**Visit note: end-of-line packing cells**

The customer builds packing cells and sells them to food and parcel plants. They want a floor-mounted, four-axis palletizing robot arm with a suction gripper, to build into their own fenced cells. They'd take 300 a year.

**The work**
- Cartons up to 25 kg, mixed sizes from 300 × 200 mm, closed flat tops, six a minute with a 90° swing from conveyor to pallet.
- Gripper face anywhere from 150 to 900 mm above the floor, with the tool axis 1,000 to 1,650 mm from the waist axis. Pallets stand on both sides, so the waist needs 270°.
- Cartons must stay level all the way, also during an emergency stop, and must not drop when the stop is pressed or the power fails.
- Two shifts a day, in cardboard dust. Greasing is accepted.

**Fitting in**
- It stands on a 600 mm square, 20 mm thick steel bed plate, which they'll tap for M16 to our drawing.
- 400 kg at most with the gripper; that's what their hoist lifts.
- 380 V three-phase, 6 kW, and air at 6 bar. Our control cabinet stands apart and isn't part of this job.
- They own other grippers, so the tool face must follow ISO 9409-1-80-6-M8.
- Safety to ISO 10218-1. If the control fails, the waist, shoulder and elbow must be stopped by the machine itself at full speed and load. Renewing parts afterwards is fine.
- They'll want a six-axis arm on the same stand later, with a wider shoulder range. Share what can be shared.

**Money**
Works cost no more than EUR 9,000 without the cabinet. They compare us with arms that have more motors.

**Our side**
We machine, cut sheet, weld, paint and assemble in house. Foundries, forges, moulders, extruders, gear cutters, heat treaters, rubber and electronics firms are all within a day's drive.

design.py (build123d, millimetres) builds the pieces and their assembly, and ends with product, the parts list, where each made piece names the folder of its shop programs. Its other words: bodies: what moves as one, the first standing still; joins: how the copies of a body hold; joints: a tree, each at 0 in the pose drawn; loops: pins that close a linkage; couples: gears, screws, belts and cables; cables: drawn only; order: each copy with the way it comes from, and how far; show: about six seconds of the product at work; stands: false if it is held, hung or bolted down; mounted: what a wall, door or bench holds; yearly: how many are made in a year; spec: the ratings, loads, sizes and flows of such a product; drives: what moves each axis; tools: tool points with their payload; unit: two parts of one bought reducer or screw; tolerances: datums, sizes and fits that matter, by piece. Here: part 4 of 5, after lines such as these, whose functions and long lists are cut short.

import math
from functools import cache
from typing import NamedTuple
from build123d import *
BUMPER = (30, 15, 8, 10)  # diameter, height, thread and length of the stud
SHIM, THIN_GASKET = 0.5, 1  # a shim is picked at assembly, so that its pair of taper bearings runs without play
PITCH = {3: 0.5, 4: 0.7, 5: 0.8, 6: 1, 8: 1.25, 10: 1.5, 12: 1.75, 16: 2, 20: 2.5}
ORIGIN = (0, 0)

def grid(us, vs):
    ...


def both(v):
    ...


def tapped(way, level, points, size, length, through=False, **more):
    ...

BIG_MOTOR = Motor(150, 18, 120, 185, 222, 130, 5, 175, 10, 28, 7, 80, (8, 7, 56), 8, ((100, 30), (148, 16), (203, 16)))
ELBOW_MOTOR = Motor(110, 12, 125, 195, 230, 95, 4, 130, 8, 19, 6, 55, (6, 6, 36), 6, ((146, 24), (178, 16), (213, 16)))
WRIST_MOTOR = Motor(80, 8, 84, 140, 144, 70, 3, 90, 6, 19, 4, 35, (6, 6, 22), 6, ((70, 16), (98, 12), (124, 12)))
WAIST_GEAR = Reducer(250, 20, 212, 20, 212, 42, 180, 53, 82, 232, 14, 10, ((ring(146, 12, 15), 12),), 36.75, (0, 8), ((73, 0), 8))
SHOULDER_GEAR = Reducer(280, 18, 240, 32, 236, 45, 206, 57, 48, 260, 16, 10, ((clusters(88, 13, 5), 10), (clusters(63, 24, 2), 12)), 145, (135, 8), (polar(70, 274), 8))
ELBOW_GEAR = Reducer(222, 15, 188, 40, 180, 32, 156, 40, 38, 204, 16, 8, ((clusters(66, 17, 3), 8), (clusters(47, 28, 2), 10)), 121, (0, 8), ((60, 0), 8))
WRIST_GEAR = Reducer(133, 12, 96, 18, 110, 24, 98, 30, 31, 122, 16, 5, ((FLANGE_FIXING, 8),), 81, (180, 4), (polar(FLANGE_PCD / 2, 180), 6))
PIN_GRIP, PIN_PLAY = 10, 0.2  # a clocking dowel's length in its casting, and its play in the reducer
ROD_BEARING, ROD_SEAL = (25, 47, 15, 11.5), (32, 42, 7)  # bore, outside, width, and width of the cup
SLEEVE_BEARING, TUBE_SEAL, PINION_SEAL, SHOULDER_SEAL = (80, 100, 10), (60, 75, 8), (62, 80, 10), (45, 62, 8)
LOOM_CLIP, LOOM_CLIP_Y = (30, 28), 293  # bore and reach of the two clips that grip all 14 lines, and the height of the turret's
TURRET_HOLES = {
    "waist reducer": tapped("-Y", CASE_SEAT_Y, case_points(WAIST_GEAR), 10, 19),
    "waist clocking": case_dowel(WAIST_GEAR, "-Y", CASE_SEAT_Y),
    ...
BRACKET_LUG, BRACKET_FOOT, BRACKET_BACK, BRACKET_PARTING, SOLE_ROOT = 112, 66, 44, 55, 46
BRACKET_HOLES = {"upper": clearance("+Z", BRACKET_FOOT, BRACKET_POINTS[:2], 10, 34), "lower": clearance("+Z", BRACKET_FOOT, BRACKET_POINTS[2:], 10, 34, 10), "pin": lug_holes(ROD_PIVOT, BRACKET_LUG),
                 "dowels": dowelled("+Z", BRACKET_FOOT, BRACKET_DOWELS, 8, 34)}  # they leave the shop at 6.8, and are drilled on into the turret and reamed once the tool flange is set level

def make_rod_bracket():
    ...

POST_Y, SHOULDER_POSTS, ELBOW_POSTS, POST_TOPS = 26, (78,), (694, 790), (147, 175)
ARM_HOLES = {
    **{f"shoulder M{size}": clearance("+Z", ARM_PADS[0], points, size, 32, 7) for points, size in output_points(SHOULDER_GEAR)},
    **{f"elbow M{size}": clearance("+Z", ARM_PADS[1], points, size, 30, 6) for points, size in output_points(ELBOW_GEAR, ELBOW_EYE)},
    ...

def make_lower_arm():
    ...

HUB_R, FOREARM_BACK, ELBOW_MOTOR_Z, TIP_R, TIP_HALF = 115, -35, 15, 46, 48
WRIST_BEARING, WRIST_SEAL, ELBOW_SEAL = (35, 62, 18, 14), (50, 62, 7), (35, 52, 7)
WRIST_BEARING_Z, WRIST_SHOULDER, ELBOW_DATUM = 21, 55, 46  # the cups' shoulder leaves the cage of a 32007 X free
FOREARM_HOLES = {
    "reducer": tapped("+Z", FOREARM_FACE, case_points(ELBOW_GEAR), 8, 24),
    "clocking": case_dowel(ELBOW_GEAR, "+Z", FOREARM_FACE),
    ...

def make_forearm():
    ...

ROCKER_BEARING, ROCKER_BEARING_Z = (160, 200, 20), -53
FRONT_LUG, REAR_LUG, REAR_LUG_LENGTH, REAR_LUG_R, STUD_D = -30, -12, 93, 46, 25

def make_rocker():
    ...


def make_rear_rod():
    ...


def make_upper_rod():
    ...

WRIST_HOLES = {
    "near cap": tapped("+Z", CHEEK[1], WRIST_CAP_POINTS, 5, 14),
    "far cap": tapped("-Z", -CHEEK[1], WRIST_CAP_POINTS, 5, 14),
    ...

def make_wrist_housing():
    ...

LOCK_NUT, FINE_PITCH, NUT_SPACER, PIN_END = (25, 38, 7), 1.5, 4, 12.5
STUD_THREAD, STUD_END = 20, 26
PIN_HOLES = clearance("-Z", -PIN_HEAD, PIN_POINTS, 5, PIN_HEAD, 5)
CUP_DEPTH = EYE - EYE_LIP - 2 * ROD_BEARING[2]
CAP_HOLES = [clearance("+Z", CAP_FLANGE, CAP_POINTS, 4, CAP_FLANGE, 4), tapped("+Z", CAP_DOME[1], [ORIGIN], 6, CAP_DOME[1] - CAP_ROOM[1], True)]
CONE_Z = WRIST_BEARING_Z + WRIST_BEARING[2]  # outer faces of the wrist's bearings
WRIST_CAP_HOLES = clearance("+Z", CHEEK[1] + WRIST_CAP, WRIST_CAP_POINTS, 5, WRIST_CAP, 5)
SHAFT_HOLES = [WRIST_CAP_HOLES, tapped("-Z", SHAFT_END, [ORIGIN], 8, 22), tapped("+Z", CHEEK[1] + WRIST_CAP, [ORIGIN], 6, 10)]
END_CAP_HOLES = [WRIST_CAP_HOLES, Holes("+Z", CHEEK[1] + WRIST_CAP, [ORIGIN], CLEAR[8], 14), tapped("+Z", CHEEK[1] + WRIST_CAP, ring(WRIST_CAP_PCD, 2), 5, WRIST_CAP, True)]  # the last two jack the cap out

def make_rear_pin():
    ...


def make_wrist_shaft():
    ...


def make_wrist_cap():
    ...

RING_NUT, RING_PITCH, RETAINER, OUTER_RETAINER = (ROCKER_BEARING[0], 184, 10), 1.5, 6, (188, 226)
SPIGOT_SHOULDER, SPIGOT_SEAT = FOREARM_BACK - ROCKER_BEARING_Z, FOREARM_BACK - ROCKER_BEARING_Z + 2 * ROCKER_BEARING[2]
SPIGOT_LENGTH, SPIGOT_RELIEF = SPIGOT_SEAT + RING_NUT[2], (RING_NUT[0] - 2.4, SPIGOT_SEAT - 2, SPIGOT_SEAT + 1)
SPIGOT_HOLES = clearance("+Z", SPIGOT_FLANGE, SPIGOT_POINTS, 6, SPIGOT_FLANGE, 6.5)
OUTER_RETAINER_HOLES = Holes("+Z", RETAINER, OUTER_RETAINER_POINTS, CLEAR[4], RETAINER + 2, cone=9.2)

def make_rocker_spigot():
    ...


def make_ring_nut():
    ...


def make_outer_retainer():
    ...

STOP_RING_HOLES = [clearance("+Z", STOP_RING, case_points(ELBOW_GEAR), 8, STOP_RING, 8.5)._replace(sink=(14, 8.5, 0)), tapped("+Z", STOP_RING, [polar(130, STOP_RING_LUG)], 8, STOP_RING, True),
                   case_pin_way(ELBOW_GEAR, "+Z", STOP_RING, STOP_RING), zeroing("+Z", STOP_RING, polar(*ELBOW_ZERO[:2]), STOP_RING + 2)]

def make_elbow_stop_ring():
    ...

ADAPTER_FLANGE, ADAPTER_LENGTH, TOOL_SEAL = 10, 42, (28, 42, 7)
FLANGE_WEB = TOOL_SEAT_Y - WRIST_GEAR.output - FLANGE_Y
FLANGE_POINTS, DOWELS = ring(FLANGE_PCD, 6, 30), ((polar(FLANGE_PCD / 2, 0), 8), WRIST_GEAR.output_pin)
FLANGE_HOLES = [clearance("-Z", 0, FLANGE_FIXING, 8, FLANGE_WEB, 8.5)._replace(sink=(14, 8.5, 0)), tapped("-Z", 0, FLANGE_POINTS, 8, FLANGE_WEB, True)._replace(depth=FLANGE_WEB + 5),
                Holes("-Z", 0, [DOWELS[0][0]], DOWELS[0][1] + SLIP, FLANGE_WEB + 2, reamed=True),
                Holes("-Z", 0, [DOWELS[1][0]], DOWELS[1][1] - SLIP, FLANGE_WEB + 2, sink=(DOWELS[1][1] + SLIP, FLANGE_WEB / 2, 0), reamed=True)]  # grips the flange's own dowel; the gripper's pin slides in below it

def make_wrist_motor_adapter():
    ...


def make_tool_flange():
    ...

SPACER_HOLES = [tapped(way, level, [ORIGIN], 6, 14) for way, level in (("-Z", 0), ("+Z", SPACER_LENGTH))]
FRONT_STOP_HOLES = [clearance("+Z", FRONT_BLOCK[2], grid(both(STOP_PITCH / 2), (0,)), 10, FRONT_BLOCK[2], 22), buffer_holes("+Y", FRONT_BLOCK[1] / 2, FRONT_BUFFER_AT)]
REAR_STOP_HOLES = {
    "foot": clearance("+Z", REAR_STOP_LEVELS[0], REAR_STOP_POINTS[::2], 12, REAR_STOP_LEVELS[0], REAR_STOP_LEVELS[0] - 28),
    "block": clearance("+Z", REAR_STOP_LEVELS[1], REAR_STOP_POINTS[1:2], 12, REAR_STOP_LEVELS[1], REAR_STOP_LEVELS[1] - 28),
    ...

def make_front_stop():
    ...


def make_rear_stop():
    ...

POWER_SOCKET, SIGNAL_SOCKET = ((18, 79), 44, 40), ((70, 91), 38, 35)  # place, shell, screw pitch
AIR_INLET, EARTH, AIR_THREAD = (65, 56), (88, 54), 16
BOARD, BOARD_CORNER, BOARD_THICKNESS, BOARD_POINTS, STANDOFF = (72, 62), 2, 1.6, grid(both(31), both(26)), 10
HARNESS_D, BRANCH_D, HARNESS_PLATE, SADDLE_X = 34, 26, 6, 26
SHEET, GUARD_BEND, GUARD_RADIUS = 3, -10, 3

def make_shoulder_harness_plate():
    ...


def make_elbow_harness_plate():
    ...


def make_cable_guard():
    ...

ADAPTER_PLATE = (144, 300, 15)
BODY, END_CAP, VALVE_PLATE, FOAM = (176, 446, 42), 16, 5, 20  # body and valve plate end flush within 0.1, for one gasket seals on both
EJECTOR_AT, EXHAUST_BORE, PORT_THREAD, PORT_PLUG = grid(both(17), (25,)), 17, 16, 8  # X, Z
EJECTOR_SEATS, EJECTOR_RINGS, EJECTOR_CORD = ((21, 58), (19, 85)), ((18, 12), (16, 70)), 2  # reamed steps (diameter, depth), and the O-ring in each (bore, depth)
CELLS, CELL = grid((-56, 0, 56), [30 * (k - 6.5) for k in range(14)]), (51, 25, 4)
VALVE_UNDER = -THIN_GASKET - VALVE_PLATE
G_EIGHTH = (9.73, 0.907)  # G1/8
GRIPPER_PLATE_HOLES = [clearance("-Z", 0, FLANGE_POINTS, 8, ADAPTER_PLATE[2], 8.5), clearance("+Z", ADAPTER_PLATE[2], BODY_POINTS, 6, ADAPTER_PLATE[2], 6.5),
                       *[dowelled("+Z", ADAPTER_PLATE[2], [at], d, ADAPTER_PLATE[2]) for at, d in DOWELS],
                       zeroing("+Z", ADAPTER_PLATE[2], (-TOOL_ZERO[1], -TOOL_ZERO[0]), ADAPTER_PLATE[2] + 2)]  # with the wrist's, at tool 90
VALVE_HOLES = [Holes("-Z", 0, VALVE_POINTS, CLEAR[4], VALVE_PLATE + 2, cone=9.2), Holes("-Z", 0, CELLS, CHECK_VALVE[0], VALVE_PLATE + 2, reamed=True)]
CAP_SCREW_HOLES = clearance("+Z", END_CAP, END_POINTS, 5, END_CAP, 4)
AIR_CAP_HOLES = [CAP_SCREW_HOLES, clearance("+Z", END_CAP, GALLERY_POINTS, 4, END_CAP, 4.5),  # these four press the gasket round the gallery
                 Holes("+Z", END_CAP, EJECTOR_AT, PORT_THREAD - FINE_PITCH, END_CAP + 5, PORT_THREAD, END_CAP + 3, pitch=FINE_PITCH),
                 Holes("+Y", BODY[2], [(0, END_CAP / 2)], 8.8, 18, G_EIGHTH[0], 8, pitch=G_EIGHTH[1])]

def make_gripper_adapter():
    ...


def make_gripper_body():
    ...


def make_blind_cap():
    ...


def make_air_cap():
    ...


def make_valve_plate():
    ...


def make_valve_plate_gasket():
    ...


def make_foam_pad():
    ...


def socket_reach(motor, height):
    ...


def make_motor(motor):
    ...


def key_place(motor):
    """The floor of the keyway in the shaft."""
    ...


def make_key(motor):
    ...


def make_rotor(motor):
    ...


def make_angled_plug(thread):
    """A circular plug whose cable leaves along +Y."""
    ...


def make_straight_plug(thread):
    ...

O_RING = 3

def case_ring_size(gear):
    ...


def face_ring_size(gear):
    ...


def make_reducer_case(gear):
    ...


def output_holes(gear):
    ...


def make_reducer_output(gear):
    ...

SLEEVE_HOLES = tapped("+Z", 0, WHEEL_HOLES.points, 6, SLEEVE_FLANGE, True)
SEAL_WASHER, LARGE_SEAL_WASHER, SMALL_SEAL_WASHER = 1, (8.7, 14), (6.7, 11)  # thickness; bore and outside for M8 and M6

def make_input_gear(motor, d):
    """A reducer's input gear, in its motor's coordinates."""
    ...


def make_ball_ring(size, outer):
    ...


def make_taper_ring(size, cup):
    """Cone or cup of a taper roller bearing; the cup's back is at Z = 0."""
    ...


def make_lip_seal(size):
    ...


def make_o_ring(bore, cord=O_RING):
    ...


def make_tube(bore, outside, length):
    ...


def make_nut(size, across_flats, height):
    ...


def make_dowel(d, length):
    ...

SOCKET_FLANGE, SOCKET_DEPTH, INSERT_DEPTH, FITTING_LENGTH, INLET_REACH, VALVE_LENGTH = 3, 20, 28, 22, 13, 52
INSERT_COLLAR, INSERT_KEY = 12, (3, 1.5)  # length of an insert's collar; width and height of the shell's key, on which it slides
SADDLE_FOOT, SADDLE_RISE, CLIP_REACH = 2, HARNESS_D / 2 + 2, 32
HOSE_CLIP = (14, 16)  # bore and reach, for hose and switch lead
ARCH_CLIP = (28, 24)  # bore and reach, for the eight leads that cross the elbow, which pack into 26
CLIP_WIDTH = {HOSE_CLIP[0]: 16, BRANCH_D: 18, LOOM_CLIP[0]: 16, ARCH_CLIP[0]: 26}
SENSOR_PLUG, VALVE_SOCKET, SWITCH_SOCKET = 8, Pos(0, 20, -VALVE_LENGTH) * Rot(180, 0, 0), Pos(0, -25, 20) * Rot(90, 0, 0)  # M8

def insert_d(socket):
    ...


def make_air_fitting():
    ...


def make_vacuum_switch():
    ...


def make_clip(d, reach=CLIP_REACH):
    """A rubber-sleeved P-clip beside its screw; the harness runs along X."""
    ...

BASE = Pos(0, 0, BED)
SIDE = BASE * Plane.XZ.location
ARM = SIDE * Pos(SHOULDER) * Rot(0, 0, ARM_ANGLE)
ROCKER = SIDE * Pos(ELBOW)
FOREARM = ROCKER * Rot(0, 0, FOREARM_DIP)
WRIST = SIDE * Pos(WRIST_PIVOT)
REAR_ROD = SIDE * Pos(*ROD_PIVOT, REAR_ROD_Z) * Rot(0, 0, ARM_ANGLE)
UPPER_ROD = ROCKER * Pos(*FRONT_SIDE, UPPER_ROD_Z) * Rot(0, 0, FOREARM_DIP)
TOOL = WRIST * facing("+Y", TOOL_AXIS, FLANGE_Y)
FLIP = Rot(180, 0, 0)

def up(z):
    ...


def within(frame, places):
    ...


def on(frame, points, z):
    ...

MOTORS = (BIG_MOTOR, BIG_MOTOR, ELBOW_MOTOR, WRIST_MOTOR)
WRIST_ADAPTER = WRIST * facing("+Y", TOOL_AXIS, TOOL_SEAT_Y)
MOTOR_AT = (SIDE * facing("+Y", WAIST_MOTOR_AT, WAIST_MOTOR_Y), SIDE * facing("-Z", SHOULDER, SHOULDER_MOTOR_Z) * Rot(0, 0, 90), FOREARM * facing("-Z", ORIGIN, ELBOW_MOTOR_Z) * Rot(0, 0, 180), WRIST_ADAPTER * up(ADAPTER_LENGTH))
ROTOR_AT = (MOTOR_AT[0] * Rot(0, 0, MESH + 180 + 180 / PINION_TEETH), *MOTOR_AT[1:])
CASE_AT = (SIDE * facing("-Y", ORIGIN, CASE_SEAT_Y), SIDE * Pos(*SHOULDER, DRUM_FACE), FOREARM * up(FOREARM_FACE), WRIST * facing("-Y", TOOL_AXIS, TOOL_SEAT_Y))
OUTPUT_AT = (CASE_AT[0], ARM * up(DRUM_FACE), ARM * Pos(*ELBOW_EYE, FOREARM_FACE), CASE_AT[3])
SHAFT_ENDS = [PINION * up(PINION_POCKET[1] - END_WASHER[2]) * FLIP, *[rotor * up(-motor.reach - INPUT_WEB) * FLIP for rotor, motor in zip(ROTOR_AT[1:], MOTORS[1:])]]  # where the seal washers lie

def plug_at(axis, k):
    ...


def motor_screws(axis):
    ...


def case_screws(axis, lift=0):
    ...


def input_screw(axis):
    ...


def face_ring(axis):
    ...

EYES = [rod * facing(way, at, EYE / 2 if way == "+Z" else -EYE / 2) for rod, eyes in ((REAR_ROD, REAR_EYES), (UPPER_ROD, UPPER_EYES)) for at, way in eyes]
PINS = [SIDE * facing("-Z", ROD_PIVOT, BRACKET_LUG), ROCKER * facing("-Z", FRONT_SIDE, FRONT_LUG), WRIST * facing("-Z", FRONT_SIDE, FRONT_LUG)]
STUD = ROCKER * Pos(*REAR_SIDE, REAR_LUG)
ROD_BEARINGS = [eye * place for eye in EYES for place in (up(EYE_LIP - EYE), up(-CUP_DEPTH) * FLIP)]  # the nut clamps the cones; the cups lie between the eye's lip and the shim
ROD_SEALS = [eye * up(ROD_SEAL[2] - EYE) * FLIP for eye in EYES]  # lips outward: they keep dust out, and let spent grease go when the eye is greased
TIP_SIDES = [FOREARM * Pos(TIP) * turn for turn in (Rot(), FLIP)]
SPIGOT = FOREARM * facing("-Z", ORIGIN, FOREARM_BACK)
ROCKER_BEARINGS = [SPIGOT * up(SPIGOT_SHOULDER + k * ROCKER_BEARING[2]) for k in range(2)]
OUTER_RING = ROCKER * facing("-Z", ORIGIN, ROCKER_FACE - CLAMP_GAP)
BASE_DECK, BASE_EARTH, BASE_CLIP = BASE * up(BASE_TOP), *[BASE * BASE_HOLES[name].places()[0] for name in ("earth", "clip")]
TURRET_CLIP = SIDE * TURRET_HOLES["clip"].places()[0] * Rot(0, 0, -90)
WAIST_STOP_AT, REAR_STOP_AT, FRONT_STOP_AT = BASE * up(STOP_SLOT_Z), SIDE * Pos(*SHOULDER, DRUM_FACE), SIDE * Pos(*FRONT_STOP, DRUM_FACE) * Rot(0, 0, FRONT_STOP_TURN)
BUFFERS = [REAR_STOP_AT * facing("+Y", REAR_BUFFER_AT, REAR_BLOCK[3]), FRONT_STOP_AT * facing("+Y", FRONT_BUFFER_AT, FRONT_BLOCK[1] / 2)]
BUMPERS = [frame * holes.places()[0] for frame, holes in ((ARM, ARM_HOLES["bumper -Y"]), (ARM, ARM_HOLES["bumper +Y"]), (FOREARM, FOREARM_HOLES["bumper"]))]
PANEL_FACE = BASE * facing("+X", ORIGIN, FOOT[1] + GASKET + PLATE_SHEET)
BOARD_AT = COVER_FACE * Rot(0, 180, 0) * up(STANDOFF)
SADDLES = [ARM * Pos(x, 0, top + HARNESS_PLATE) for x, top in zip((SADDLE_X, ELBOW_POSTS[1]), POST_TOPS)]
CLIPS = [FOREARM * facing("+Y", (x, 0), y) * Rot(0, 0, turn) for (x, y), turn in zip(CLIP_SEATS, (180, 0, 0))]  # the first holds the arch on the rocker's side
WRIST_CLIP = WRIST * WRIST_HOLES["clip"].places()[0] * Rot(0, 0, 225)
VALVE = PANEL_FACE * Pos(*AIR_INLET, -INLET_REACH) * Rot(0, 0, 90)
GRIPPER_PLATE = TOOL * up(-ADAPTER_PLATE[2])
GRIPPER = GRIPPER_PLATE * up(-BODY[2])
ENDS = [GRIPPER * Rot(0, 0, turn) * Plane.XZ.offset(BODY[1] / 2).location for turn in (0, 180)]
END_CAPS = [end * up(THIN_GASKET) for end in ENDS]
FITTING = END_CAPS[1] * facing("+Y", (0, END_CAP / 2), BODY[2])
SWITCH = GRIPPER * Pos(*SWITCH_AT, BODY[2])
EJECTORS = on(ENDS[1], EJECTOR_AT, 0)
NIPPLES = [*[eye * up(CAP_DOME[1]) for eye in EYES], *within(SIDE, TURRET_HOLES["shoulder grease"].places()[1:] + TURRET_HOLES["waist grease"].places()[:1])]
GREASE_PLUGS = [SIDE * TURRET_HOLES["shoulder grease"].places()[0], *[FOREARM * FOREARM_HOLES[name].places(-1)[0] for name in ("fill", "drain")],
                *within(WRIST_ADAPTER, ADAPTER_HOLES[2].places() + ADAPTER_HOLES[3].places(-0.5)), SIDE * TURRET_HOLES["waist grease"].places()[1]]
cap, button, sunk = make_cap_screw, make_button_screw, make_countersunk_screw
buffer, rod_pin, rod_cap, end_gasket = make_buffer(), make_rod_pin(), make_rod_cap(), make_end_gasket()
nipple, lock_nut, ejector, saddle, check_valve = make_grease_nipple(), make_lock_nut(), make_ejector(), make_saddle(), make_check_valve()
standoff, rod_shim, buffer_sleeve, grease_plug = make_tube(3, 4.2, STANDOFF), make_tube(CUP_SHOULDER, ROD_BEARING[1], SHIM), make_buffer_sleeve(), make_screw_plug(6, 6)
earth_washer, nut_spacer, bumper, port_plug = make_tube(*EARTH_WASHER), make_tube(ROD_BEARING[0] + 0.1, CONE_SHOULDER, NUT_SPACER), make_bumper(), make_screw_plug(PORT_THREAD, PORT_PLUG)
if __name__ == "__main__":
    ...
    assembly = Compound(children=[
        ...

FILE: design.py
        MOTOR_AT[1] * up(SHOULDER_SEAL[2] - 17) * FLIP * make_lip_seal(SHOULDER_SEAL),  # Shoulder seal-1
        MOTOR_AT[1] * make_motor(BIG_MOTOR),  # Shoulder motor-1
        ROTOR_AT[1] * make_rotor(BIG_MOTOR),  # Shoulder motor rotor-1
        input_screw(1) * cap(8, 30),  # Shoulder input screw-1
        REAR_STOP_AT * make_rear_stop(),  # Rear stop-1
        *[REAR_STOP_AT * p * cap(12, 50) for name in ("foot", "block") for p in REAR_STOP_HOLES[name].places()],  # Rear stop screw
        SIDE * TURRET_HOLES["rear stop dowel"].places(-20)[0] * make_dowel(16, 36),  # Rear stop dowel-1
        FRONT_STOP_AT * make_front_stop(),  # Front stop-1
        *[p * cap(10, 50) for p in within(FRONT_STOP_AT, FRONT_STOP_HOLES[0].places())],  # Stop screw
        SIDE * make_rod_bracket(),  # Rod bracket-1
        *[SIDE * p * make_dowel(8, 50) for p in BRACKET_HOLES["dowels"].places(-50)],  # Bracket dowel
        SIDE * up(BRACKET_FOOT) * make_cable_guard(),  # Cable guard-1
        *[p * cap(10, 55) for p in within(SIDE, BRACKET_HOLES["upper"].places(SHEET))],  # Upper bracket screw
        *[p * cap(10, 40) for p in within(SIDE, BRACKET_HOLES["lower"].places())],  # Lower bracket screw

        ARM * make_lower_arm(),  # Lower arm-1
        *[p * cap(10, 40) for p in within(ARM, ARM_HOLES["shoulder M10"].places())],  # Shoulder outer screw
        *[p * cap(12, 40) for p in within(ARM, ARM_HOLES["shoulder M12"].places())],  # Shoulder inner screw
        *[p * cap(8, 35) for p in within(ARM, ARM_HOLES["elbow M8"].places())],  # Elbow outer screw
        *[p * cap(10, 35) for p in within(ARM, ARM_HOLES["elbow M10"].places())],  # Elbow inner screw
        ARM * ARM_HOLES["lug"].places()[0] * cap(12, 25),  # Lug screw-1
        ARM * up(POST_TOPS[0]) * make_shoulder_harness_plate(),  # Shoulder harness plate-1
        ARM * up(POST_TOPS[1]) * make_elbow_harness_plate(),  # Elbow harness plate-1
        *[p * saddle for p in SADDLES],  # Harness saddle
        *[p * button(6, 16) for x, top in zip((SHOULDER_POSTS, ELBOW_POSTS[:1]), POST_TOPS) for p in on(ARM, grid(x, both(POST_Y)), top + HARNESS_PLATE)],  # Harness plate screw with thread lock
        *[p * button(6, 8) for p in on(SADDLES[0], grid((0,), both(POST_Y)), SADDLE_FOOT)],  # Shoulder saddle screw with thread lock
        *[p * button(6, 16) for p in on(SADDLES[1], grid((0,), both(POST_Y)), SADDLE_FOOT)],  # Elbow saddle screw

        FOREARM * make_forearm(),  # Forearm-1
        CASE_AT[2] * make_reducer_case(ELBOW_GEAR),  # Elbow reducer case-1
        OUTPUT_AT[2] * make_reducer_output(ELBOW_GEAR),  # Elbow reducer output-1
        ROTOR_AT[2] * make_input_gear(ELBOW_MOTOR, ELBOW_SEAL[0]),  # Elbow reducer input-1
        CASE_AT[2] * up(-14) * make_o_ring(case_ring_size(ELBOW_GEAR)),  # Elbow case ring-1
        face_ring(2) * make_o_ring(face_ring_size(ELBOW_GEAR)),  # Elbow face ring-1
        CASE_AT[2] * up(ELBOW_GEAR.flange) * make_elbow_stop_ring(),  # Elbow stop ring-1
        FOREARM * FOREARM_HOLES["clocking"].places(-PIN_GRIP)[0] * make_dowel(ELBOW_GEAR.case_pin[1], 35),  # Stop ring dowel-1
        *[p * cap(8, 40) for p in within(CASE_AT[2] * up(ELBOW_GEAR.flange), STOP_RING_HOLES[0].places())],  # Elbow case screw
        MOTOR_AT[2] * up(ELBOW_SEAL[2] - 15) * FLIP * make_lip_seal(ELBOW_SEAL),  # Elbow seal-1
        MOTOR_AT[2] * make_motor(ELBOW_MOTOR),  # Elbow motor-1
        ROTOR_AT[2] * make_rotor(ELBOW_MOTOR),  # Elbow motor rotor-1
        ROTOR_AT[2] * key_place(ELBOW_MOTOR) * make_key(ELBOW_MOTOR),  # Elbow key-1
        *[p * make_tube(*SMALL_SEAL_WASHER, SEAL_WASHER) for p in SHAFT_ENDS[2:]],  # Small seal washer
        *[input_screw(k) * cap(6, 30) for k in (2, 3)],  # Small input screw
        *[p * cap(8, 30) for p in motor_screws(2)],  # Elbow motor screw
        CLIPS[0] * make_clip(*ARCH_CLIP),  # Large clip-1
        *[p * make_clip(BRANCH_D) for p in CLIPS[1:]],  # Small clip
        *[p * up(SADDLE_FOOT) * button(6, 12) for p in (*CLIPS, BASE_CLIP, WRIST_CLIP, TURRET_CLIP)],  # Clip screw
        SPIGOT * make_rocker_spigot(),  # Rocker spigot-1
        *[p * cap(6, 16) for p in within(SPIGOT, SPIGOT_HOLES.places())],  # Spigot screw with thread lock
        *[p * make_ball_ring(ROCKER_BEARING, False) for p in ROCKER_BEARINGS],  # Rocker bearing inner
        *[p * make_ball_ring(ROCKER_BEARING, True) for p in ROCKER_BEARINGS],  # Rocker bearing outer
        ROCKER * make_rocker(),  # Rocker-1
        SPIGOT * up(SPIGOT_SEAT) * make_ring_nut(),  # Ring nut-1
        OUTER_RING * make_outer_retainer(),  # Outer retainer-1
        *[p * sunk(4, 16) for p in within(OUTER_RING, OUTER_RETAINER_HOLES.places())],  # Retainer screw

        REAR_ROD * make_rear_rod(),  # Rear rod-1
        UPPER_ROD * make_upper_rod(),  # Upper rod-1
        *[p * rod_pin for p in PINS],  # Rod pin
        *[at * p * cap(5, 12) for at in PINS for p in PIN_HOLES.places()],  # Pin screw with thread lock
        STUD * make_rear_pin(),  # Rear pin-1
        STUD * up(-REAR_LUG_LENGTH) * FLIP * make_tube(21, 37, 3),  # Rear pin washer-1
        STUD * up(-REAR_LUG_LENGTH - 3) * FLIP * make_nut(STUD_THREAD, 30, 18),  # Rear pin nut-1
        *[p * make_taper_ring(ROD_BEARING, False) for p in ROD_BEARINGS],  # Rod bearing cone
        *[p * make_taper_ring(ROD_BEARING, True) for p in ROD_BEARINGS],  # Rod bearing cup
        *[p * make_lip_seal(ROD_SEAL) for p in ROD_SEALS],  # Rod seal
        *[p * up(-CUP_DEPTH) * rod_shim for p in EYES],  # Rod shim
        *[p * up(-CUP_DEPTH) * nut_spacer for p in EYES],  # Nut spacer
        *[p * up(NUT_SPACER - CUP_DEPTH) * lock_nut for p in EYES],  # Lock nut
        *[p * rod_cap for p in EYES],  # Rod cap
        *[at * p * cap(4, 10) for at in EYES for p in CAP_HOLES[0].places()],  # Rod cap screw with thread lock
        *[p * nipple for p in NIPPLES],  # Grease nipple
        *[p * grease_plug for p in GREASE_PLUGS],  # Grease plug

        WRIST * make_wrist_housing(),  # Wrist housing-1
        *[p * up(WRIST_BEARING_Z) * make_taper_ring(WRIST_BEARING, False) for p in TIP_SIDES],  # Wrist bearing cone
        *[p * up(WRIST_BEARING_Z) * make_taper_ring(WRIST_BEARING, True) for p in TIP_SIDES],  # Wrist bearing cup
        *[p * up(TIP_HALF) * FLIP * make_lip_seal(WRIST_SEAL) for p in TIP_SIDES],  # Wrist seal
        WRIST * make_wrist_shaft(),  # Wrist shaft-1
        WRIST * FLIP * up(CONE_Z) * make_tube(WRIST_BEARING[0] + 0.1, 45, SHIM),  # Wrist shim-1
        WRIST * FLIP * make_wrist_cap(),  # Wrist cap-1
        *[WRIST * turn * p * cap(5, 12) for turn in (Rot(), FLIP) for p in WRIST_CAP_HOLES.places()],  # Wrist cap screw with thread lock
        WRIST * FLIP * END_CAP_HOLES[1].places()[0] * button(8, 30),  # Tie screw-1
        WRIST * SHAFT_HOLES[2].places()[0] * button(6, 8),  # Puller plug-1
        WRIST_CLIP * make_clip(*HOSE_CLIP),  # Hose clip-1
        WRIST * WRIST_HOLES["clocking"].places(-PIN_GRIP)[0] * make_dowel(WRIST_GEAR.case_pin[1], 28),  # Tool case dowel-1
        WRIST_ADAPTER * make_wrist_motor_adapter(),  # Wrist motor adapter-1
        CASE_AT[3] * make_reducer_case(WRIST_GEAR),  # Tool reducer case-1
        OUTPUT_AT[3] * make_reducer_output(WRIST_GEAR),  # Tool reducer output-1
        ROTOR_AT[3] * make_input_gear(WRIST_MOTOR, TOOL_SEAL[0]),  # Tool reducer input-1
        CASE_AT[3] * up(-14) * make_o_ring(case_ring_size(WRIST_GEAR)),  # Tool case ring-1
        face_ring(3) * make_o_ring(face_ring_size(WRIST_GEAR)),  # Tool face ring-1
        *[p * cap(5, 35) for p in case_screws(3)],  # Tool case screw
        MOTOR_AT[3] * up(TOOL_SEAL[2] - 13) * FLIP * make_lip_seal(TOOL_SEAL),  # Tool seal-1
        MOTOR_AT[3] * make_motor(WRIST_MOTOR),  # Tool motor-1
        ROTOR_AT[3] * make_rotor(WRIST_MOTOR),  # Tool motor rotor-1
        ROTOR_AT[3] * key_place(WRIST_MOTOR) * make_key(WRIST_MOTOR),  # Tool key-1
        *[p * cap(6, 20) for p in motor_screws(3)],  # Tool motor screw
        plug_at(0, 0) * make_straight_plug(30),  # Waist power plug-1
        plug_at(1, 0) * make_angled_plug(30),  # Shoulder power plug-1
        plug_at(2, 0) * make_angled_plug(24),  # Elbow power plug-1
        *[plug_at(*k) * make_straight_plug(16) for k in ((0, 1), (0, 2), (3, 0))],  # Straight plug
        *[plug_at(*k) * make_angled_plug(16) for k in grid((1, 2), (1, 2))],  # Angled plug
        *[plug_at(3, k) * make_straight_plug(12) for k in (1, 2)],  # Miniature plug

        TOOL * make_tool_flange(),  # Tool flange-1
        *[p * cap(8, 20) for p in within(TOOL, FLANGE_HOLES[0].places())],  # Flange screw with thread lock
        TOOL * Pos(*DOWELS[1][0], FLANGE_WEB / 2) * make_dowel(DOWELS[1][1], 14),  # Flange dowel-1
        TOOL * Pos(*DOWELS[0][0], 1 - ADAPTER_PLATE[2]) * make_dowel(DOWELS[0][1], 24),  # Large dowel-1
        TOOL * Pos(*DOWELS[1][0], 1 - ADAPTER_PLATE[2]) * make_dowel(DOWELS[1][1], 20),  # Small dowel-1
        GRIPPER_PLATE * make_gripper_adapter(),  # Gripper adapter-1
        *[p * cap(8, 16) for p in within(GRIPPER_PLATE, GRIPPER_PLATE_HOLES[0].places())],  # Adapter screw
        *[p * cap(6, 16) for p in within(GRIPPER_PLATE, GRIPPER_PLATE_HOLES[1].places())],  # Gripper screw
        GRIPPER * make_gripper_body(),  # Gripper body-1
        *[p * end_gasket for p in ENDS],  # End gasket
        END_CAPS[0] * make_blind_cap(),  # Blind cap-1
        END_CAPS[1] * make_air_cap(),  # Air cap-1
        *[at * p * cap(5, 25) for at in END_CAPS for p in CAP_SCREW_HOLES.places()],  # End cap screw
        *[p * cap(4, 20) for p in within(END_CAPS[1], AIR_CAP_HOLES[1].places())],  # Gallery screw
        *[p * port_plug for p in on(END_CAPS[1], EJECTOR_AT, END_CAP)],  # Port plug
        *[p * ejector for p in EJECTORS],  # Ejector
        *[p * up(-EJECTOR_RINGS[0][1]) * make_o_ring(EJECTOR_RINGS[0][0], EJECTOR_CORD) for p in EJECTORS],  # Supply ring
        *[p * up(-EJECTOR_RINGS[1][1]) * make_o_ring(EJECTOR_RINGS[1][0], EJECTOR_CORD) for p in EJECTORS],  # Exhaust ring
        FITTING * make_air_fitting(),  # Air fitting-1
        SWITCH * make_vacuum_switch(),  # Vacuum switch-1
        GRIPPER * up(-THIN_GASKET) * make_valve_plate_gasket(),  # Valve plate gasket-1
        GRIPPER * up(VALVE_UNDER) * make_valve_plate(),  # Valve plate-1
        *[p * check_valve for p in on(GRIPPER, CELLS, VALVE_UNDER)],  # Check valve
        *[p * sunk(4, 12) for p in within(GRIPPER * up(VALVE_UNDER), VALVE_HOLES[0].places())],  # Valve plate screw
        GRIPPER * up(VALVE_UNDER - FOAM) * make_foam_pad(),  # Foam pad-1
    ])


# ---------------------------------------------------------------- harness
GREY, JACKET, GREEN, RED = "#8b8e94 plastic", "black rubber", "#1f7a3a plastic", "#e0181c plastic"
UPWARD = (0, 0, 1)
BATTERY_PLUGS = grid((-18, -6, 6, 18), (-24,))


def stations(body, place, *points):
    """Points of a cable's way on one body: (x, y, z), or (x, y, z, heading)."""
    return [(body, (place * Pos(p[:3])).position, ((place * Pos(p[3])).position - place.position).normalized() if len(p) > 3 else None) for p in points]

def steered(route):
    """Gives each point without a heading that of the arc through its neighbours."""
    out = []
    for k, (body, point, heading) in enumerate(route):
        if heading is None:
            before, after = point - route[k - 1][1], route[k + 1][1] - point
            heading = (before.normalized() * after.length + after.normalized() * before.length).normalized()
        out.append((body, point, heading))
    return out


def lane(route, u, v):
    """The way of one cable in a bundle, without twist; u starts along Y."""
    out, side, last = [], Vector(0, 1, 0), route[0][2]
    for body, point, heading in route:
        side, last = side - (last + heading) * (side.dot(heading) / (1 + last.dot(heading))), heading
        out.append((body, point + side * u + heading.cross(side) * v, heading))
    return out


def cable(d, finish, *routes):
    return {"d": d, "finish": finish, "through": [[body, list(point), list(heading)] for body, point, heading in steered([s for route in routes for s in route])]}


def from_socket(socket, u, v):
    return stations("base", PANEL_FACE * Pos(socket[0]), (u, v, -INSERT_DEPTH, (0, 0, -1)))


def into_plug(axis, k):
    thread = MOTORS[axis].sockets[k][1]
    mouth = (0, thread / 2 + 25, thread / 2 + 7, (0, -1, 0)) if axis in (1, 2) else (0, 0, thread + 14, (0, 0, -1))
    return stations(("turret", "turret", "forearm", "wrist")[axis], plug_at(axis, k), mouth)


def into_sensor_plug(body, place):
    return stations(body, place, (0, 0, SENSOR_PLUG + 14, (0, 0, -1)))


def backward(route):
    return [(body, point, -heading) for body, point, heading in reversed(route)]


def through_clip(body, place, d, reach=CLIP_REACH, way=-1):
    return stations(body, place, *[(way * x, -reach, d / 2 + 3, (way, 0, 0)) for x in both(CLIP_WIDTH[d] / 2)])


def in_clip(k, d):
    return through_clip("forearm", CLIPS[k], d)


# From the sockets the loom lies in a slack lap on the base's floor, which lets the connector plate come 250 out. Then the base's clip grips it
SERVICE_LAP = stations("base", BASE, (150, 34, 40, (-0.85, 0.35, -0.4)), (92, 96, 24), (10, 148, 22), (-92, 120, 22), (-150, 20, 22), (-116, -96, 22), (-16, -148, 26), (88, -116, 44))
# Between the base's clip and the turret's, 850 of it lie free and share the waist's twist, 190 degrees a metre
TWIST_LAP = stations("base", BASE, (104, 62, 70), (14, 106, 66), (-78, 72, 56), (-112, -8, 50), (-104, -72, 48), (-50, -106, 48), (0, -54, 50), (0, 0, 108, UPWARD))
BASE_LOOP = steered([*SERVICE_LAP, *through_clip("base", BASE_CLIP, *LOOM_CLIP, 1), *TWIST_LAP, *through_clip("turret", TURRET_CLIP, *LOOM_CLIP)])
TRUNK_Y = -5  # the trunk's place in the loom


def round_the_base(u, v):
    return backward(lane(backward(BASE_LOOP), u, -v))[:-1]


def tube_mouth(y):
    body, point, heading = BASE_LOOP[-1]
    return [(body, point + Vector(0, y, 0), heading)]


def in_saddle(k):
    return stations("lower arm", SADDLES[k], *[(x, 0, SADDLE_RISE + 0.5, (1, 0, 0)) for x in both(26)])


LOOP = [*stations("turret", BASE, (4, -40, 332, (0.15, -1, 0)), (16, -130, 312), (-18, -208, 274), (-98, -246, 254)), *stations("lower arm", BASE, (-176, -238, 288), (-208, -200, 366))]
# Over the elbow 580 of the harness lie free in a snug sleeve, and bend on 98 or more, 3.5 diameters, through the whole range.
ARCH = [*stations("lower arm", ARM, (920, 2, 180)), *stations("forearm", FOREARM, (136, 140, 96), (80, 156, 8), (-40, 140, -24))]
UP_THE_ARM = [*LOOP, *in_saddle(0), *stations("lower arm", ARM, (180, 0, 190), (400, 0, 210), (640, 0, 202)), *in_saddle(1)]
OVER_THE_ELBOW = [*ARCH, *through_clip("forearm", CLIPS[0], *ARCH_CLIP, 1)]
TO_ELBOW = UP_THE_ARM + OVER_THE_ELBOW
TRUNK = steered([*tube_mouth(TRUNK_Y), *TO_ELBOW])
TO_WRIST = [*stations("forearm", FOREARM, (-320, 90, 32)), *in_clip(1, BRANCH_D), *in_clip(2, BRANCH_D)]
WRIST_LOOP = stations("forearm", WRIST, (17, 91, 30, (-0.42, 0.9, 0))) + stations("wrist", WRIST, (-29, 138, 24, (-1, 0, -0.1)), (-67, 98, 16, (-0.05, -1, -0.15)))
ELBOW_BRANCH = stations("forearm", FOREARM, (-264, 98, 28), (-280, 50, 90), (-242, 4, 84), (-217, 0, 30, (0, 0, -1)), (-217, -2, -46, (0, -0.1, -1)), (-194, -70, -120, (0.35, -0.8, -0.5)))
SHOULDER_BRANCH = steered([*tube_mouth(0), *stations("turret", BASE, (-31, 24, 337, (-0.5, 0.8, 0.3)), (-43, 72, 344), (-45, 116, 328), (-50, 152, 304, (-0.15, 0.8, -0.55)))])
SHOULDER_LANES = ((3.5, 0), (-3, 4), (-3.5, -3))
SHOULDER_TAILS = (((-56, 204, 296), (-64, 220, 346), (-88, 166, 372)), ((-66, 200, 290), (-92, 212, 326), (-116, 186, 360)), ((-62, 204, 288), (-88, 236, 330), (-112, 236, 378)))
# The hose's loop, 760 from the wrist's clip, winds round the reducer; a full turn takes 700 of it.
AIR_LOOP = steered([*stations("forearm", WRIST, (16, 92, 44, (-0.55, 0.8, 0.2))), *stations("wrist", WRIST, (-30, 146, 58, (-1, 0.1, 0.2)), (-62, 104, 72, (-0.1, -1, 0.25)), (-62, 46, 88)),
                    *through_clip("wrist", WRIST_CLIP, *HOSE_CLIP, 1), *stations("wrist", WRIST, (-150, -50, 98), (-262, -112, 80), (-356, -134, -2)),
                    *stations("gripper", WRIST, (-398, -100, -96), (-354, -60, -176), (-262, -66, -222)), *stations("gripper", FITTING, (0, 0, FITTING_LENGTH, (0, 0, -1)))])
SECTIONS = ((9.5, 9.5, 8, 7), (5, 5, 5, 5), (6, 6, 6, 6))  # power, brake and encoder cables of the four drives
LANES = (((7, -7.5), (12.5, -2), (0.5, -12)), ((5.5, 8.5), (-1, 12.5), (11.5, 3.5)), ((7, 0), (-0.5, 1.5), (3, 6)), ((-6.5, 0.5), (-0.5, 10.5), (-5, 7)))  # packed to the clips' bore
HOSE_LANE, SWITCH_LANE = (0, -6), (-7, -5)


def drive_cable(axis, k):
    """Power, brake or encoder cable k of one drive, from its socket in the base to its plug."""
    u, v = LANES[axis][k]
    if axis == 0:
        route = lane(tube_mouth(0), u, v) + stations("turret", BASE, (2 - v, (13, 14, 10)[k], 344, (0.1, 0.1, 1)), (60, 15, (400, 412, 388)[k], (1, 0, 0)), (186, 15, (404, 420, 394)[k], (1, 0, 0.05)), ((230, 222, 244)[k], 57, (417, 448, 462)[k]))
    elif axis == 1:
        route = lane(tube_mouth(0), u, v) + lane(SHOULDER_BRANCH, *SHOULDER_LANES[k])[1:] + stations("turret", BASE, *SHOULDER_TAILS[k])
    elif axis == 2:
        route = lane(steered(TRUNK + ELBOW_BRANCH), u, v) + stations("forearm", FOREARM, ((-132, -136, -138)[k], (-122, -132, -140)[k], (-140, -162, -184)[k]))
    else:
        route = lane(steered(TRUNK + TO_WRIST + WRIST_LOOP), u, v)
    return cable(SECTIONS[k][axis], GREEN if k == 2 else JACKET, from_socket(SIGNAL_SOCKET if k == 2 else POWER_SOCKET, (8, 6, 6.5)[k] * (axis - 1.5), (2, -8, 0)[k]),
                 round_the_base(u + TRUNK_Y * (axis > 1), v), route, into_plug(axis, k))


def to_gripper(u, v, drop):
    return round_the_base(u + TRUNK_Y, v) + lane(steered(TRUNK + TO_WRIST), u, v) + [(body, point - Vector(0, 0, drop), heading) for body, point, heading in AIR_LOOP]


def tie(d, station, *others):
    """A cable tie round a bundle, or round two that lie side by side."""
    body, point, heading = station
    reach = others[0][1] - point if others else Vector()
    reach -= heading * reach.dot(heading)
    r, far = d / 2 + 0.8, reach.length + 6 if others else d / 2 + 0.8
    place = Plane(origin=point, x_dir=reach if others else None, z_dir=heading).location
    return cable(1.8, "#141414 plastic", stations(body, place, (far, 0, 0, (0, 1, 0)), (0, r, 0, (-1, 0, 0)), (-r, 0, 0, (0, -1, 0)), (0, -r, 0, (1, 0, 0)), (far, 0, 0, (0, 1, 0))))


EARTH_SLACK = ((252, 90, 44), (236, 88, 18), (220, 50, 12), (218, -14, 10), (236, -34, 10), (254, -14, 10), (252, 60, 12), (250, 100, 28), (250, 106, 66), (250, 96, 92))  # a bight on the box's floor

CABLES = [
    *[drive_cable(axis, k) for axis, k in grid(range(4), range(3))],
    cable(10, RED, stations("base", PANEL_FACE, (*AIR_INLET, -INLET_REACH - VALVE_LENGTH, (0, 0, -1))), to_gripper(*HOSE_LANE, -2)[:-1], AIR_LOOP[-1:]),
    cable(4, JACKET, from_socket(SIGNAL_SOCKET, 0, -9), to_gripper(*SWITCH_LANE, 5)[:-1], stations("gripper", SWITCH, (33, 26, 62), (32, -20, 34), (28, -58, 26), (12, -68, 22)), into_sensor_plug("gripper", SWITCH * SWITCH_SOCKET)),  # vacuum switch
    cable(4, JACKET, from_socket(SIGNAL_SOCKET, -7, -8), stations("base", PANEL_FACE, (44, 78, -62), (14, 60, -92), (24, 52, -114)), into_sensor_plug("base", VALVE * VALVE_SOCKET)),  # solenoid valve
    cable(3, "#b5c22a plastic", from_socket(POWER_SOCKET, 0, -14), stations("base", PANEL_FACE, (22, 42, -54), (56, 30, -56), (86, 42, -40), (*EARTH, -12, UPWARD))),  # earth
    cable(3, "#b5c22a plastic", stations("base", PANEL_FACE, (*EARTH, -12, (0, 0, -1))), stations("base", BASE, *EARTH_SLACK), stations("base", BASE_EARTH, (0, 0, 4, (0, 0, -1)))),  # earth, on to the casting
    *[cable(2, RED, stations("base", BOARD_AT, (*p, BOARD_THICKNESS + 6, UPWARD), (p[0] - 20, 14, 62 + 3 * k)), stations("base", PANEL_FACE, (40, 99, -70 - 3 * k), (SIGNAL_SOCKET[0][0] + 3 * k - 4.5, 101, -INSERT_DEPTH, UPWARD)))
      for k, p in enumerate(BATTERY_PLUGS)],  # battery pairs of the encoders
    cable(HARNESS_D, GREY, UP_THE_ARM),  # fabric sleeves; the first ends over the second in the elbow's saddle
    cable(ARCH_CLIP[0], GREY, in_saddle(1), OVER_THE_ELBOW),
    cable(BRANCH_D, GREY, TO_ELBOW[-1:], TO_WRIST, WRIST_LOOP, stations("wrist", WRIST, (-118, 34, 0, (-1, -0.3, 0)))),
    cable(BRANCH_D, GREY, TO_ELBOW[-1:], ELBOW_BRANCH),
    cable(18, JACKET, SHOULDER_BRANCH[1:]),
    cable(44, GREY, stations("wrist", WRIST, *[(-142, y, 0, (0, 1, 0)) for y in (6, 54)])),  # fabric boot over the tool motor's plugs
    *[tie(HARNESS_D, station) for station in TRUNK[2:len(LOOP) + 1]],
    *[tie(ARCH_CLIP[0], station) for station in TRUNK[-len(OVER_THE_ELBOW):-2]],
    *[tie(BRANCH_D, station) for station in steered(TO_ELBOW[-1:] + ELBOW_BRANCH)[2::2]],
    *[tie(BRANCH_D, *pair) for pair in zip(WRIST_LOOP[:2], AIR_LOOP)],
    *[tie(HOSE_CLIP[0], station) for station in AIR_LOOP[6:10]],
]

# ---------------------------------------------------------------- product
WHITE, BLACK, ZINC = "#f1f1ec paint", "blackened steel", "zinc steel"


def made(name, material, finish, **more):
    return {name: {"folder": name.lower().replace(" ", "_"), "material": material, "finish": finish, **more}}


def bought(name, finish, material, grams, *threads, **more):
    return {"bought": name, "finish": finish, "material": material, "grams": grams, **({"threads": list(threads)} if threads else {}), **more}


def thread(male, d, pitch, start, end):
    return {"male": male, "d": d, "pitch": pitch, "from": list(start), "to": list(end)}


def threads_of(groups):
    return [thread(False, h.thread, PITCH[h.thread], p.position, (p * up(-h.tap)).position) for h in groups for p in h.places()]


def motor_pieces(name, motor, title, grams, rotor_grams):
    sockets = [thread(True, d, 1, (socket_reach(motor, z) - 9, 0, z), (socket_reach(motor, z), 0, z)) for z, d in motor.sockets]
    return {f"{name} motor": bought(title, "#141414 paint", "aluminium", grams, *sockets),
            f"{name} motor rotor": bought(title, "steel", "steel", rotor_grams, *threads_of([tapped("-Z", -motor.reach, [ORIGIN], motor.end_screw, 20)]))}


def reducer_pieces(name, gear, title, grams):
    rings = {f"{name} {kind} ring": {"bought": f"ORING {size(gear):g}x{O_RING}"} for kind, size in (("case", case_ring_size), ("face", face_ring_size))}
    return {f"{name} reducer case": bought(title, WHITE, "steel", grams[0]), f"{name} reducer output": bought(title, WHITE, "steel", grams[1], *threads_of(output_holes(gear))),
            f"{name} reducer input": bought(title, "steel", "steel", grams[2], *threads_of([SLEEVE_HOLES] if gear is WAIST_GEAR else [])), **rings}


def bearing_pieces(names, title, grams):
    return {name: bought(title, "steel", "bearing steel 100Cr6", grams / 2) for name in names}


def seal(size, grams):
    return bought("radial shaft seal {} x {} x {} NBR".format(*size), "black rubber", "rubber NBR", grams)


def seal_washer(size, grams):
    return bought("bonded seal washer {} x {} x {}, self-centring, steel with NBR lip".format(*size, SEAL_WASHER), ZINC, "steel", grams)


def plug(name, size, grams):
    return bought(name, "#141414 plastic", "PA6", grams, thread(False, size, 1, (0, 0, -8), (0, 0, 0)))


def socket_pieces(name, socket, title, grams):
    d, mouth = insert_d(socket) + 2, (0, 0, -SOCKET_DEPTH)
    return {f"{name} socket": bought(f"panel socket shell with key, {title[0]}", "#3c4034 paint", "aluminium", grams[0], thread(False, d, 1, mouth, (0, 0, 1 - INSERT_COLLAR))),
            f"{name} insert": bought(f"slide-in crimp socket insert with cable clamp, keyed, {', '.join(title)}", "#141414 plastic", "PA6", grams[1]),
            f"{name} socket ring": bought(f"threaded retaining ring for a socket insert, {title[0]}", "#3c4034 paint", "aluminium", grams[2], thread(True, d, 1, (0, 0, -1 - SOCKET_DEPTH), (0, 0, -INSERT_COLLAR)))}


def sensor_thread(place):
    return thread(True, SENSOR_PLUG, 1, place.position, (place * up(-9)).position)


def screws(standard, finish, sizes):
    return {name: {"bought": f"{standard} {size}", "finish": finish} for name, size in sizes.items()}


def some(name, last=1, first=1):
    return [f"{name}-{k}" for k in range(first, last + 1)]


def one(*names):
    return [name if name[-1].isdigit() else f"{name}-1" for name in names]


def at(place, *point):
    return list((place * Pos(*point or (0, 0, 0))).position)


def way(place, *direction):
    return [round(b - a, 6) for a, b in zip(at(place), at(place, *direction))]


UP, DOWN, NEAR, FAR, REAR = [0, 0, 1], [0, 0, -1], [0, -1, 0], [0, 1, 0], [1, 0, 0]


def put(copies, source=None, travel=None):
    copies = one(copies) if isinstance(copies, str) and copies[0] != "@" else [copies] if isinstance(copies, str) else copies
    return {"put": copies, **({"from": source, "travel": travel} if source else {})}


def each(copies, source, travel):
    return [put([c], source, travel) for c in one(*copies)]


def group(name, *steps):
    return {"group": name, "steps": list(steps)}


def reamed_in(dowel, pieces, source, travel):
    """The pilot holes of the first piece are drilled on into the second, both are reamed in line, and the two dowels are driven in."""
    return {**put(some(dowel, 2), source, travel), "drill_and_ream_first": one(*pieces)}


def stretched(name):
    return {"put": one(name), "in_place": "opened"}


def motor_group(name, axis, key, gear, *fixing):
    shaft = way(ROTOR_AT[axis], 0, 0, -1)
    return group(f"{name} motor", put(one(f"{name} motor", f"{name} motor rotor")), put(key, way(ROTOR_AT[axis], 1, 0, 0), 12), put(gear, shaft, 110), *each(fixing, shaft, 45))


def plug_steps(axis, *plugs):
    return each(plugs, way(MOTOR_AT[axis], 1, 0, 0), 12)


def rod_bearing(k):
    return one(f"Rod bearing cone-{k}", f"Rod bearing cup-{k}")


def eye_steps(k):
    """The seal and both bearings of rod eye k."""
    out = way(EYES[k - 1], 0, 0, 1)
    return [put(f"Rod seal-{k}", [-v for v in out], 12), put(rod_bearing(2 * k - 1), out, 50), put(rod_bearing(2 * k), out, 35)]


def closing_steps(k):
    """Shim, spacer, nut, cap and nipple of rod eye k."""
    out = way(EYES[k - 1], 0, 0, 1)
    return [put(f"Rod shim-{k}", out, 20), put(f"Nut spacer-{k}", out, 20), put(f"Lock nut-{k}", out, 20), put(f"Rod cap-{k}", out, 20), put(some("Rod cap screw with thread lock", 4 * k, 4 * k - 3), out, 20), put(f"Grease nipple-{k}", out, 12)]


def pin_steps(k):
    return [put(f"Rod pin-{k}", NEAR, 135), put(some("Pin screw with thread lock", 4 * k, 4 * k - 3), NEAR, 25)]


def buffer_steps(k):
    out = way(BUFFERS[k - 1], 0, 0, 1)
    return [put(f"Buffer-{k}", out, 10), *[put(some(name, 2 * k, 2 * k - 1), out, 35) for name in ("Buffer sleeve", "Buffer screw")]]


def bumper_step(k):
    return put(f"Bumper-{k}", way(BUMPERS[k - 1], 0, 0, 1), BUMPER[3] + 2)


def eye_parts(k):
    return [*one(f"Rod seal-{k}", f"Rod shim-{k}", f"Rod cap-{k}", f"Grease nipple-{k}"), *some("Rod bearing cup", 2 * k, 2 * k - 1), *some("Rod cap screw with thread lock", 4 * k, 4 * k - 3)]


def pin_parts(eye, pin=0):
    return [*some("Rod bearing cone", 2 * eye, 2 * eye - 1), f"Nut spacer-{eye}", f"Lock nut-{eye}", *([f"Rod pin-{pin}", *some("Pin screw with thread lock", 4 * pin, 4 * pin - 3)] if pin else [])]


def hinge(name, parent, child, place, axis, **more):
    return {"name": name, "type": "hinge", "on": parent, "moves": child, "at": at(place), "axis": axis, **more}


BIG_MOTOR_NAME = "AC servo motor 3 kW 2000 rpm 14.3 N m 380 V, 150 frame, with 24 V brake 20 N m, absolute encoder and thermal protector"
IRON, ALLOY, LIGHT, PLAIN = "ductile iron", "alloy steel 42CrMo4", "aluminium 6061-T6", "mild steel S235"  # the iron is EN-GJS-500-7
URETHANE, OLIVE = "TPU", "#6f7038"  # polyurethane plate, 95 Shore A
FOREARM_UP = way(FOREARM, 0, 1, 0)
CHECK_VALVES = some("Check valve", len(CELLS))
SADDLE_SCREWS = some("Shoulder saddle screw with thread lock", 2) + some("Elbow saddle screw", 2)

product = {
    "name": "Four-axis palletizing robot arm with suction gripper",
    "yearly": 300,
    "pieces": {
        **made("Base", IRON, WHITE), **made("Turret", IRON, WHITE), **made("Rod bracket", IRON, WHITE), **made("Rear rod", IRON, WHITE),
        **{name: piece for link in ("Lower arm", "Forearm", "Wrist housing", "Rocker", "Upper rod") for name, piece in made(link, "aluminium A356", WHITE).items()},  # the foundry delivers these in T6
        **made("Centre gear", "case-hardening steel 16MnCr5", "steel"), **made("Waist pinion", "case-hardening steel 16MnCr5", "steel"), **made("Guard tube", "steel C45", BLACK),
        **made("Rod pin", ALLOY, WHITE), **made("Rear pin", ALLOY, ZINC), **made("Rod cap", LIGHT, WHITE), **made("Wrist shaft", ALLOY, WHITE), **made("Wrist cap", ALLOY, WHITE),
        **made("Rocker spigot", "steel C45", BLACK, threads=[thread(True, RING_NUT[0], RING_PITCH, (0, 0, SPIGOT_RELIEF[2]), (0, 0, SPIGOT_LENGTH))]),
        **made("Ring nut", "steel C45", WHITE, threads=[thread(False, RING_NUT[0], RING_PITCH, (0, 0, 0), (0, 0, RING_NUT[2]))]),
        **made("Outer retainer", PLAIN, WHITE), **made("Elbow stop ring", PLAIN, WHITE),
        **made("Wrist motor adapter", LIGHT, WHITE), **made("Tool flange", "steel C45", WHITE),
        **made("Waist stop", ALLOY, BLACK), **made("Waist dog", ALLOY, BLACK), **made("Rear stop", "steel C45", BLACK), **made("Front stop", "steel C45", BLACK),
        **made("Buffer", URETHANE, f"{OLIVE} rubber"), **made("Shoulder buffer", URETHANE, "black rubber"), **made("Waist buffer", URETHANE, "black rubber"), **made("Buffer plate", "steel C45", f"{OLIVE} paint"),
        **made("Connector plate", PLAIN, WHITE), **made("Battery cover", "steel DC01", WHITE), **{name: piece for kind in ("Plate", "Cover", "Tube", "Valve plate") for name, piece in made(f"{kind} gasket", "rubber NBR", "black rubber").items()},
        **made("Battery board", "FR4", "green plastic"),
        **made("Shoulder harness plate", PLAIN, ZINC), **made("Elbow harness plate", PLAIN, "#b9a56a paint"), **made("Cable guard", "steel DC01", WHITE),
        **made("Gripper adapter", LIGHT, "aluminium"), **made("Gripper body", "aluminium 6063-T6", "aluminium"), **made("Blind cap", LIGHT, "#1c1c1c paint"), **made("Air cap", LIGHT, "#1c1c1c paint"),
        **made("End gasket", "rubber NBR", "black rubber"), **made("Valve plate", "aluminium 5052-H32", "#1c1c1c paint"), **made("Foam pad", "foam", "#151515 foam"),

        **motor_pieces("Waist", BIG_MOTOR, BIG_MOTOR_NAME, 11000, 4500),
        **motor_pieces("Shoulder", BIG_MOTOR, BIG_MOTOR_NAME, 11000, 4500),
        **motor_pieces("Elbow", ELBOW_MOTOR, "AC servo motor 1.5 kW 2000 rpm 7.2 N m 380 V, 110 frame, with 24 V brake 10 N m, absolute encoder and thermal protector", 5800, 2200),
        **motor_pieces("Tool", WRIST_MOTOR, "AC servo motor 750 W 3000 rpm 2.4 N m 380 V, 80 frame, with 24 V brake 3.2 N m, absolute encoder and thermal protector", 2500, 900),
        **reducer_pieces("Waist", WAIST_GEAR, "hollow cycloidal reducer, RV size 100C, ratio 36.75, 980 N m, with main bearings", (7500, 12000, 1800)),
        **reducer_pieces("Shoulder", SHOULDER_GEAR, "cycloidal reducer, RV size 160E, ratio 145, 1568 N m, with main bearings", (9400, 17000, 600)),
        **reducer_pieces("Elbow", ELBOW_GEAR, "cycloidal reducer, RV size 80E, ratio 121, 784 N m, with main bearings", (4900, 8200, 330)),
        **reducer_pieces("Tool", WRIST_GEAR, "cycloidal reducer, RV size 25N, ratio 81, 245 N m, with main bearings", (1500, 2300, 120)),
        **bearing_pieces(("Sleeve bearing inner", "Sleeve bearing outer"), "ball bearing 61816, 80 x 100 x 10", 150),
        **bearing_pieces(("Rocker bearing inner", "Rocker bearing outer"), "sealed ball bearing 61832-2RS, 160 x 200 x 20", 1250),
        **bearing_pieces(("Rod bearing cone", "Rod bearing cup"), "taper roller bearing 32005 X, 25 x 47 x 15", 110),
        **bearing_pieces(("Wrist bearing cone", "Wrist bearing cup"), "taper roller bearing 32007 X, 35 x 62 x 18", 220),
        "Tube seal": seal(TUBE_SEAL, 18), "Pinion seal": seal(PINION_SEAL, 26), "Shoulder seal": seal(SHOULDER_SEAL, 16), "Elbow seal": seal(ELBOW_SEAL, 12), "Tool seal": seal(TOOL_SEAL, 8),
        "Rod seal": seal(ROD_SEAL, 6), "Wrist seal": seal(WRIST_SEAL, 10), "Large seal washer": seal_washer(LARGE_SEAL_WASHER, 0.6), "Small seal washer": seal_washer(SMALL_SEAL_WASHER, 0.4),
        "Large key": bought("parallel key DIN 6885 A 8 x 7 x 56", "steel", "steel", 24), "Elbow key": bought("parallel key DIN 6885 A 6 x 6 x 36", "steel", "steel", 10),
        "Tool key": bought("parallel key DIN 6885 A 6 x 6 x 22", "steel", "steel", 6), "Pinion washer": bought("shaft end washer 9 x 36 x 4", BLACK, "steel", 30),
        "Lock nut": bought("shaft nut KM5, M25 x 1.5, with thread lock", "steel", "steel", 28, thread(False, LOCK_NUT[0], FINE_PITCH, (0, 0, 0), (0, 0, LOCK_NUT[2]))),
        "Nut spacer": bought("spacer ring 25 x 30 x 4", "steel", "steel", 7), "Rod shim": bought("bearing shim ring 41 x 47 x 0.5", "steel", "steel", 1.6), "Wrist shim": bought("shim ring DIN 988 35 x 45 x 0.5", "steel", "steel", 2.5),
        "Earth toothed washer": bought("toothed lock washer DIN 6798 A 5.3", ZINC, "steel", 0.26),
        "Buffer sleeve": bought("flanged spacer sleeve for M6, 8 x 4, flange 13", ZINC, "steel", 1.8),
        "Buffer spacer": bought("round spacer 10 x 80, tapped M6 at both ends", ZINC, "steel", 43, *threads_of(SPACER_HOLES)),
        "Bumper": bought("polyurethane bumper 30 x 15 with M8 steel stud", "#d9cfa4 rubber", "TPU", 24, thread(True, BUMPER[2], PITCH[BUMPER[2]], (0, 0, 0), (0, 0, -BUMPER[3]))),
        "Tube bush": bought("flanged cable bush 48 x 52 x 20", "#141414 plastic", "PA6", 10),
        "Dog dowel": bought("hardened dowel ISO 8734 12 x 36", "steel", "bearing steel 100Cr6", 32), "Rear stop dowel": bought("hardened dowel ISO 8734 16 x 36", "steel", "bearing steel 100Cr6", 56),
        "Port plug": bought("screw plug M16 x 1.5 with sealing coat", BLACK, "steel", 10, thread(True, PORT_THREAD, FINE_PITCH, (0, 0, 0), (0, 0, -PORT_PLUG))),
        "Grease plug": bought("screw plug M6 x 6 with sealing coat", ZINC, "steel", 1, thread(True, 6, 1, (0, 0, 0), (0, 0, -6))),
        "Drain plug": bought("taper screw plug DIN 906 M12 x 1.5", WHITE, "steel", 6, thread(True, 12, FINE_PITCH, (0, 0, 0), (0, 0, -8))),
        "Grease nipple": bought("grease nipple DIN 71412 A M6", ZINC, "steel", 3, thread(True, 6, 1, (0, 0, 0), (0, 0, -5.5))),
        "Waist power plug": plug("straight motor plug, keyed, 4 poles 32 A", 30, 120), "Shoulder power plug": plug("angled motor plug, keyed, 4 poles 32 A", 30, 140),
        "Elbow power plug": plug("angled motor plug, keyed, 4 poles 20 A", 24, 90), "Miniature plug": plug("straight M12 plug, keyed, 4 A", 12, 20),
        "Straight plug": plug("straight circular plug, keyed, 10 A", 16, 35), "Angled plug": plug("angled circular plug, keyed, 10 A", 16, 40),
        "Sensor plug": plug("straight M8 plug, keyed, 3 A", SENSOR_PLUG, 8),
        **socket_pieces("Power", POWER_SOCKET, ("size 28", "26 poles 22 A 500 V"), (60, 60, 15)), **socket_pieces("Signal", SIGNAL_SOCKET, ("size 24", "24 poles 5 A"), (50, 40, 13)),
        "Air inlet": bought("bulkhead push-in air fitting, 10 mm hose, G1/8", "chrome", "brass", 40, thread(True, AIR_THREAD, FINE_PITCH, (0, 0, 0), (0, 0, -INLET_REACH)),
                            thread(False, *G_EIGHTH, (0, 0, -INLET_REACH), (0, 0, -4))),
        "Solenoid valve": bought("in-line solenoid valve 3/2, normally open, 24 V 3 W, G1/8 to 10 mm push-in", "#141414 plastic", "aluminium", 110, thread(True, *G_EIGHTH, (0, 0, 0), (0, 0, 7)), sensor_thread(VALVE_SOCKET)),
        "Air fitting": bought("push-in air fitting, 10 mm hose, G1/8", "brass", "brass", 22, thread(True, *G_EIGHTH, (0, 0, 0), (0, 0, -6))),
        "Ejector": bought("multi-stage vacuum ejector cartridge, 6 bar, -75 kPa", "#141414 plastic", "PA6", 22),
        "Check valve": bought("push-in vacuum ball check valve for area grippers, 6 mm", "#141414 plastic", "acetal (POM)", 0.2),
        **{f"{name} ring": {"bought": f"ORING {bore}x{EJECTOR_CORD}"} for name, (bore, _) in zip(("Supply", "Exhaust"), EJECTOR_RINGS)},
        "Vacuum switch": bought("digital vacuum switch 24 V, M5", "#d8d6cc plastic", "PBT", 45, thread(True, 5, PITCH[5], (0, 0, 0), (0, 0, -4)), sensor_thread(SWITCH_SOCKET)),
        "Harness saddle": bought("rubber-sleeved cable saddle, 34 mm", "black rubber", "steel", 45),
        **{f"{name} clip": bought("rubber-sleeved P-clip, 30 mm", "black rubber", "steel", 25) for name in ("Base", "Turret")},
        "Hose clip": bought("rubber-sleeved P-clip, 14 mm", "black rubber", "steel", 10),
        "Large clip": bought("rubber-sleeved P-clip, 28 mm", "black rubber", "steel", 30), "Small clip": bought("rubber-sleeved P-clip, 26 mm", "black rubber", "steel", 20),
        "Earth nut": {"bought": "ISO4032 M5"}, "Inlet nut": {"bought": "ISO4035 M16x1.5"}, "Rear pin nut": {"bought": "ISO4032 M20", "finish": WHITE}, "Rear pin washer": {"bought": "ISO7089 M20", "finish": WHITE},
        "Anchor bolt": {"bought": "ISO4762 M16x40", "finish": BLACK},
        "Standoff": {"bought": "STANDOFF M3x10"}, "Large dowel": {"bought": "ISO2338 8x24"}, "Small dowel": {"bought": "ISO2338 6x20"}, "Flange dowel": {"bought": "ISO2338 6x14"},
        "Reducer dowel": {"bought": "ISO2338 8x20"}, "Stop ring dowel": {"bought": "ISO2338 8x35"}, "Tool case dowel": {"bought": "ISO2338 4x28"}, "Bracket dowel": {"bought": "ISO2338 8x50"},
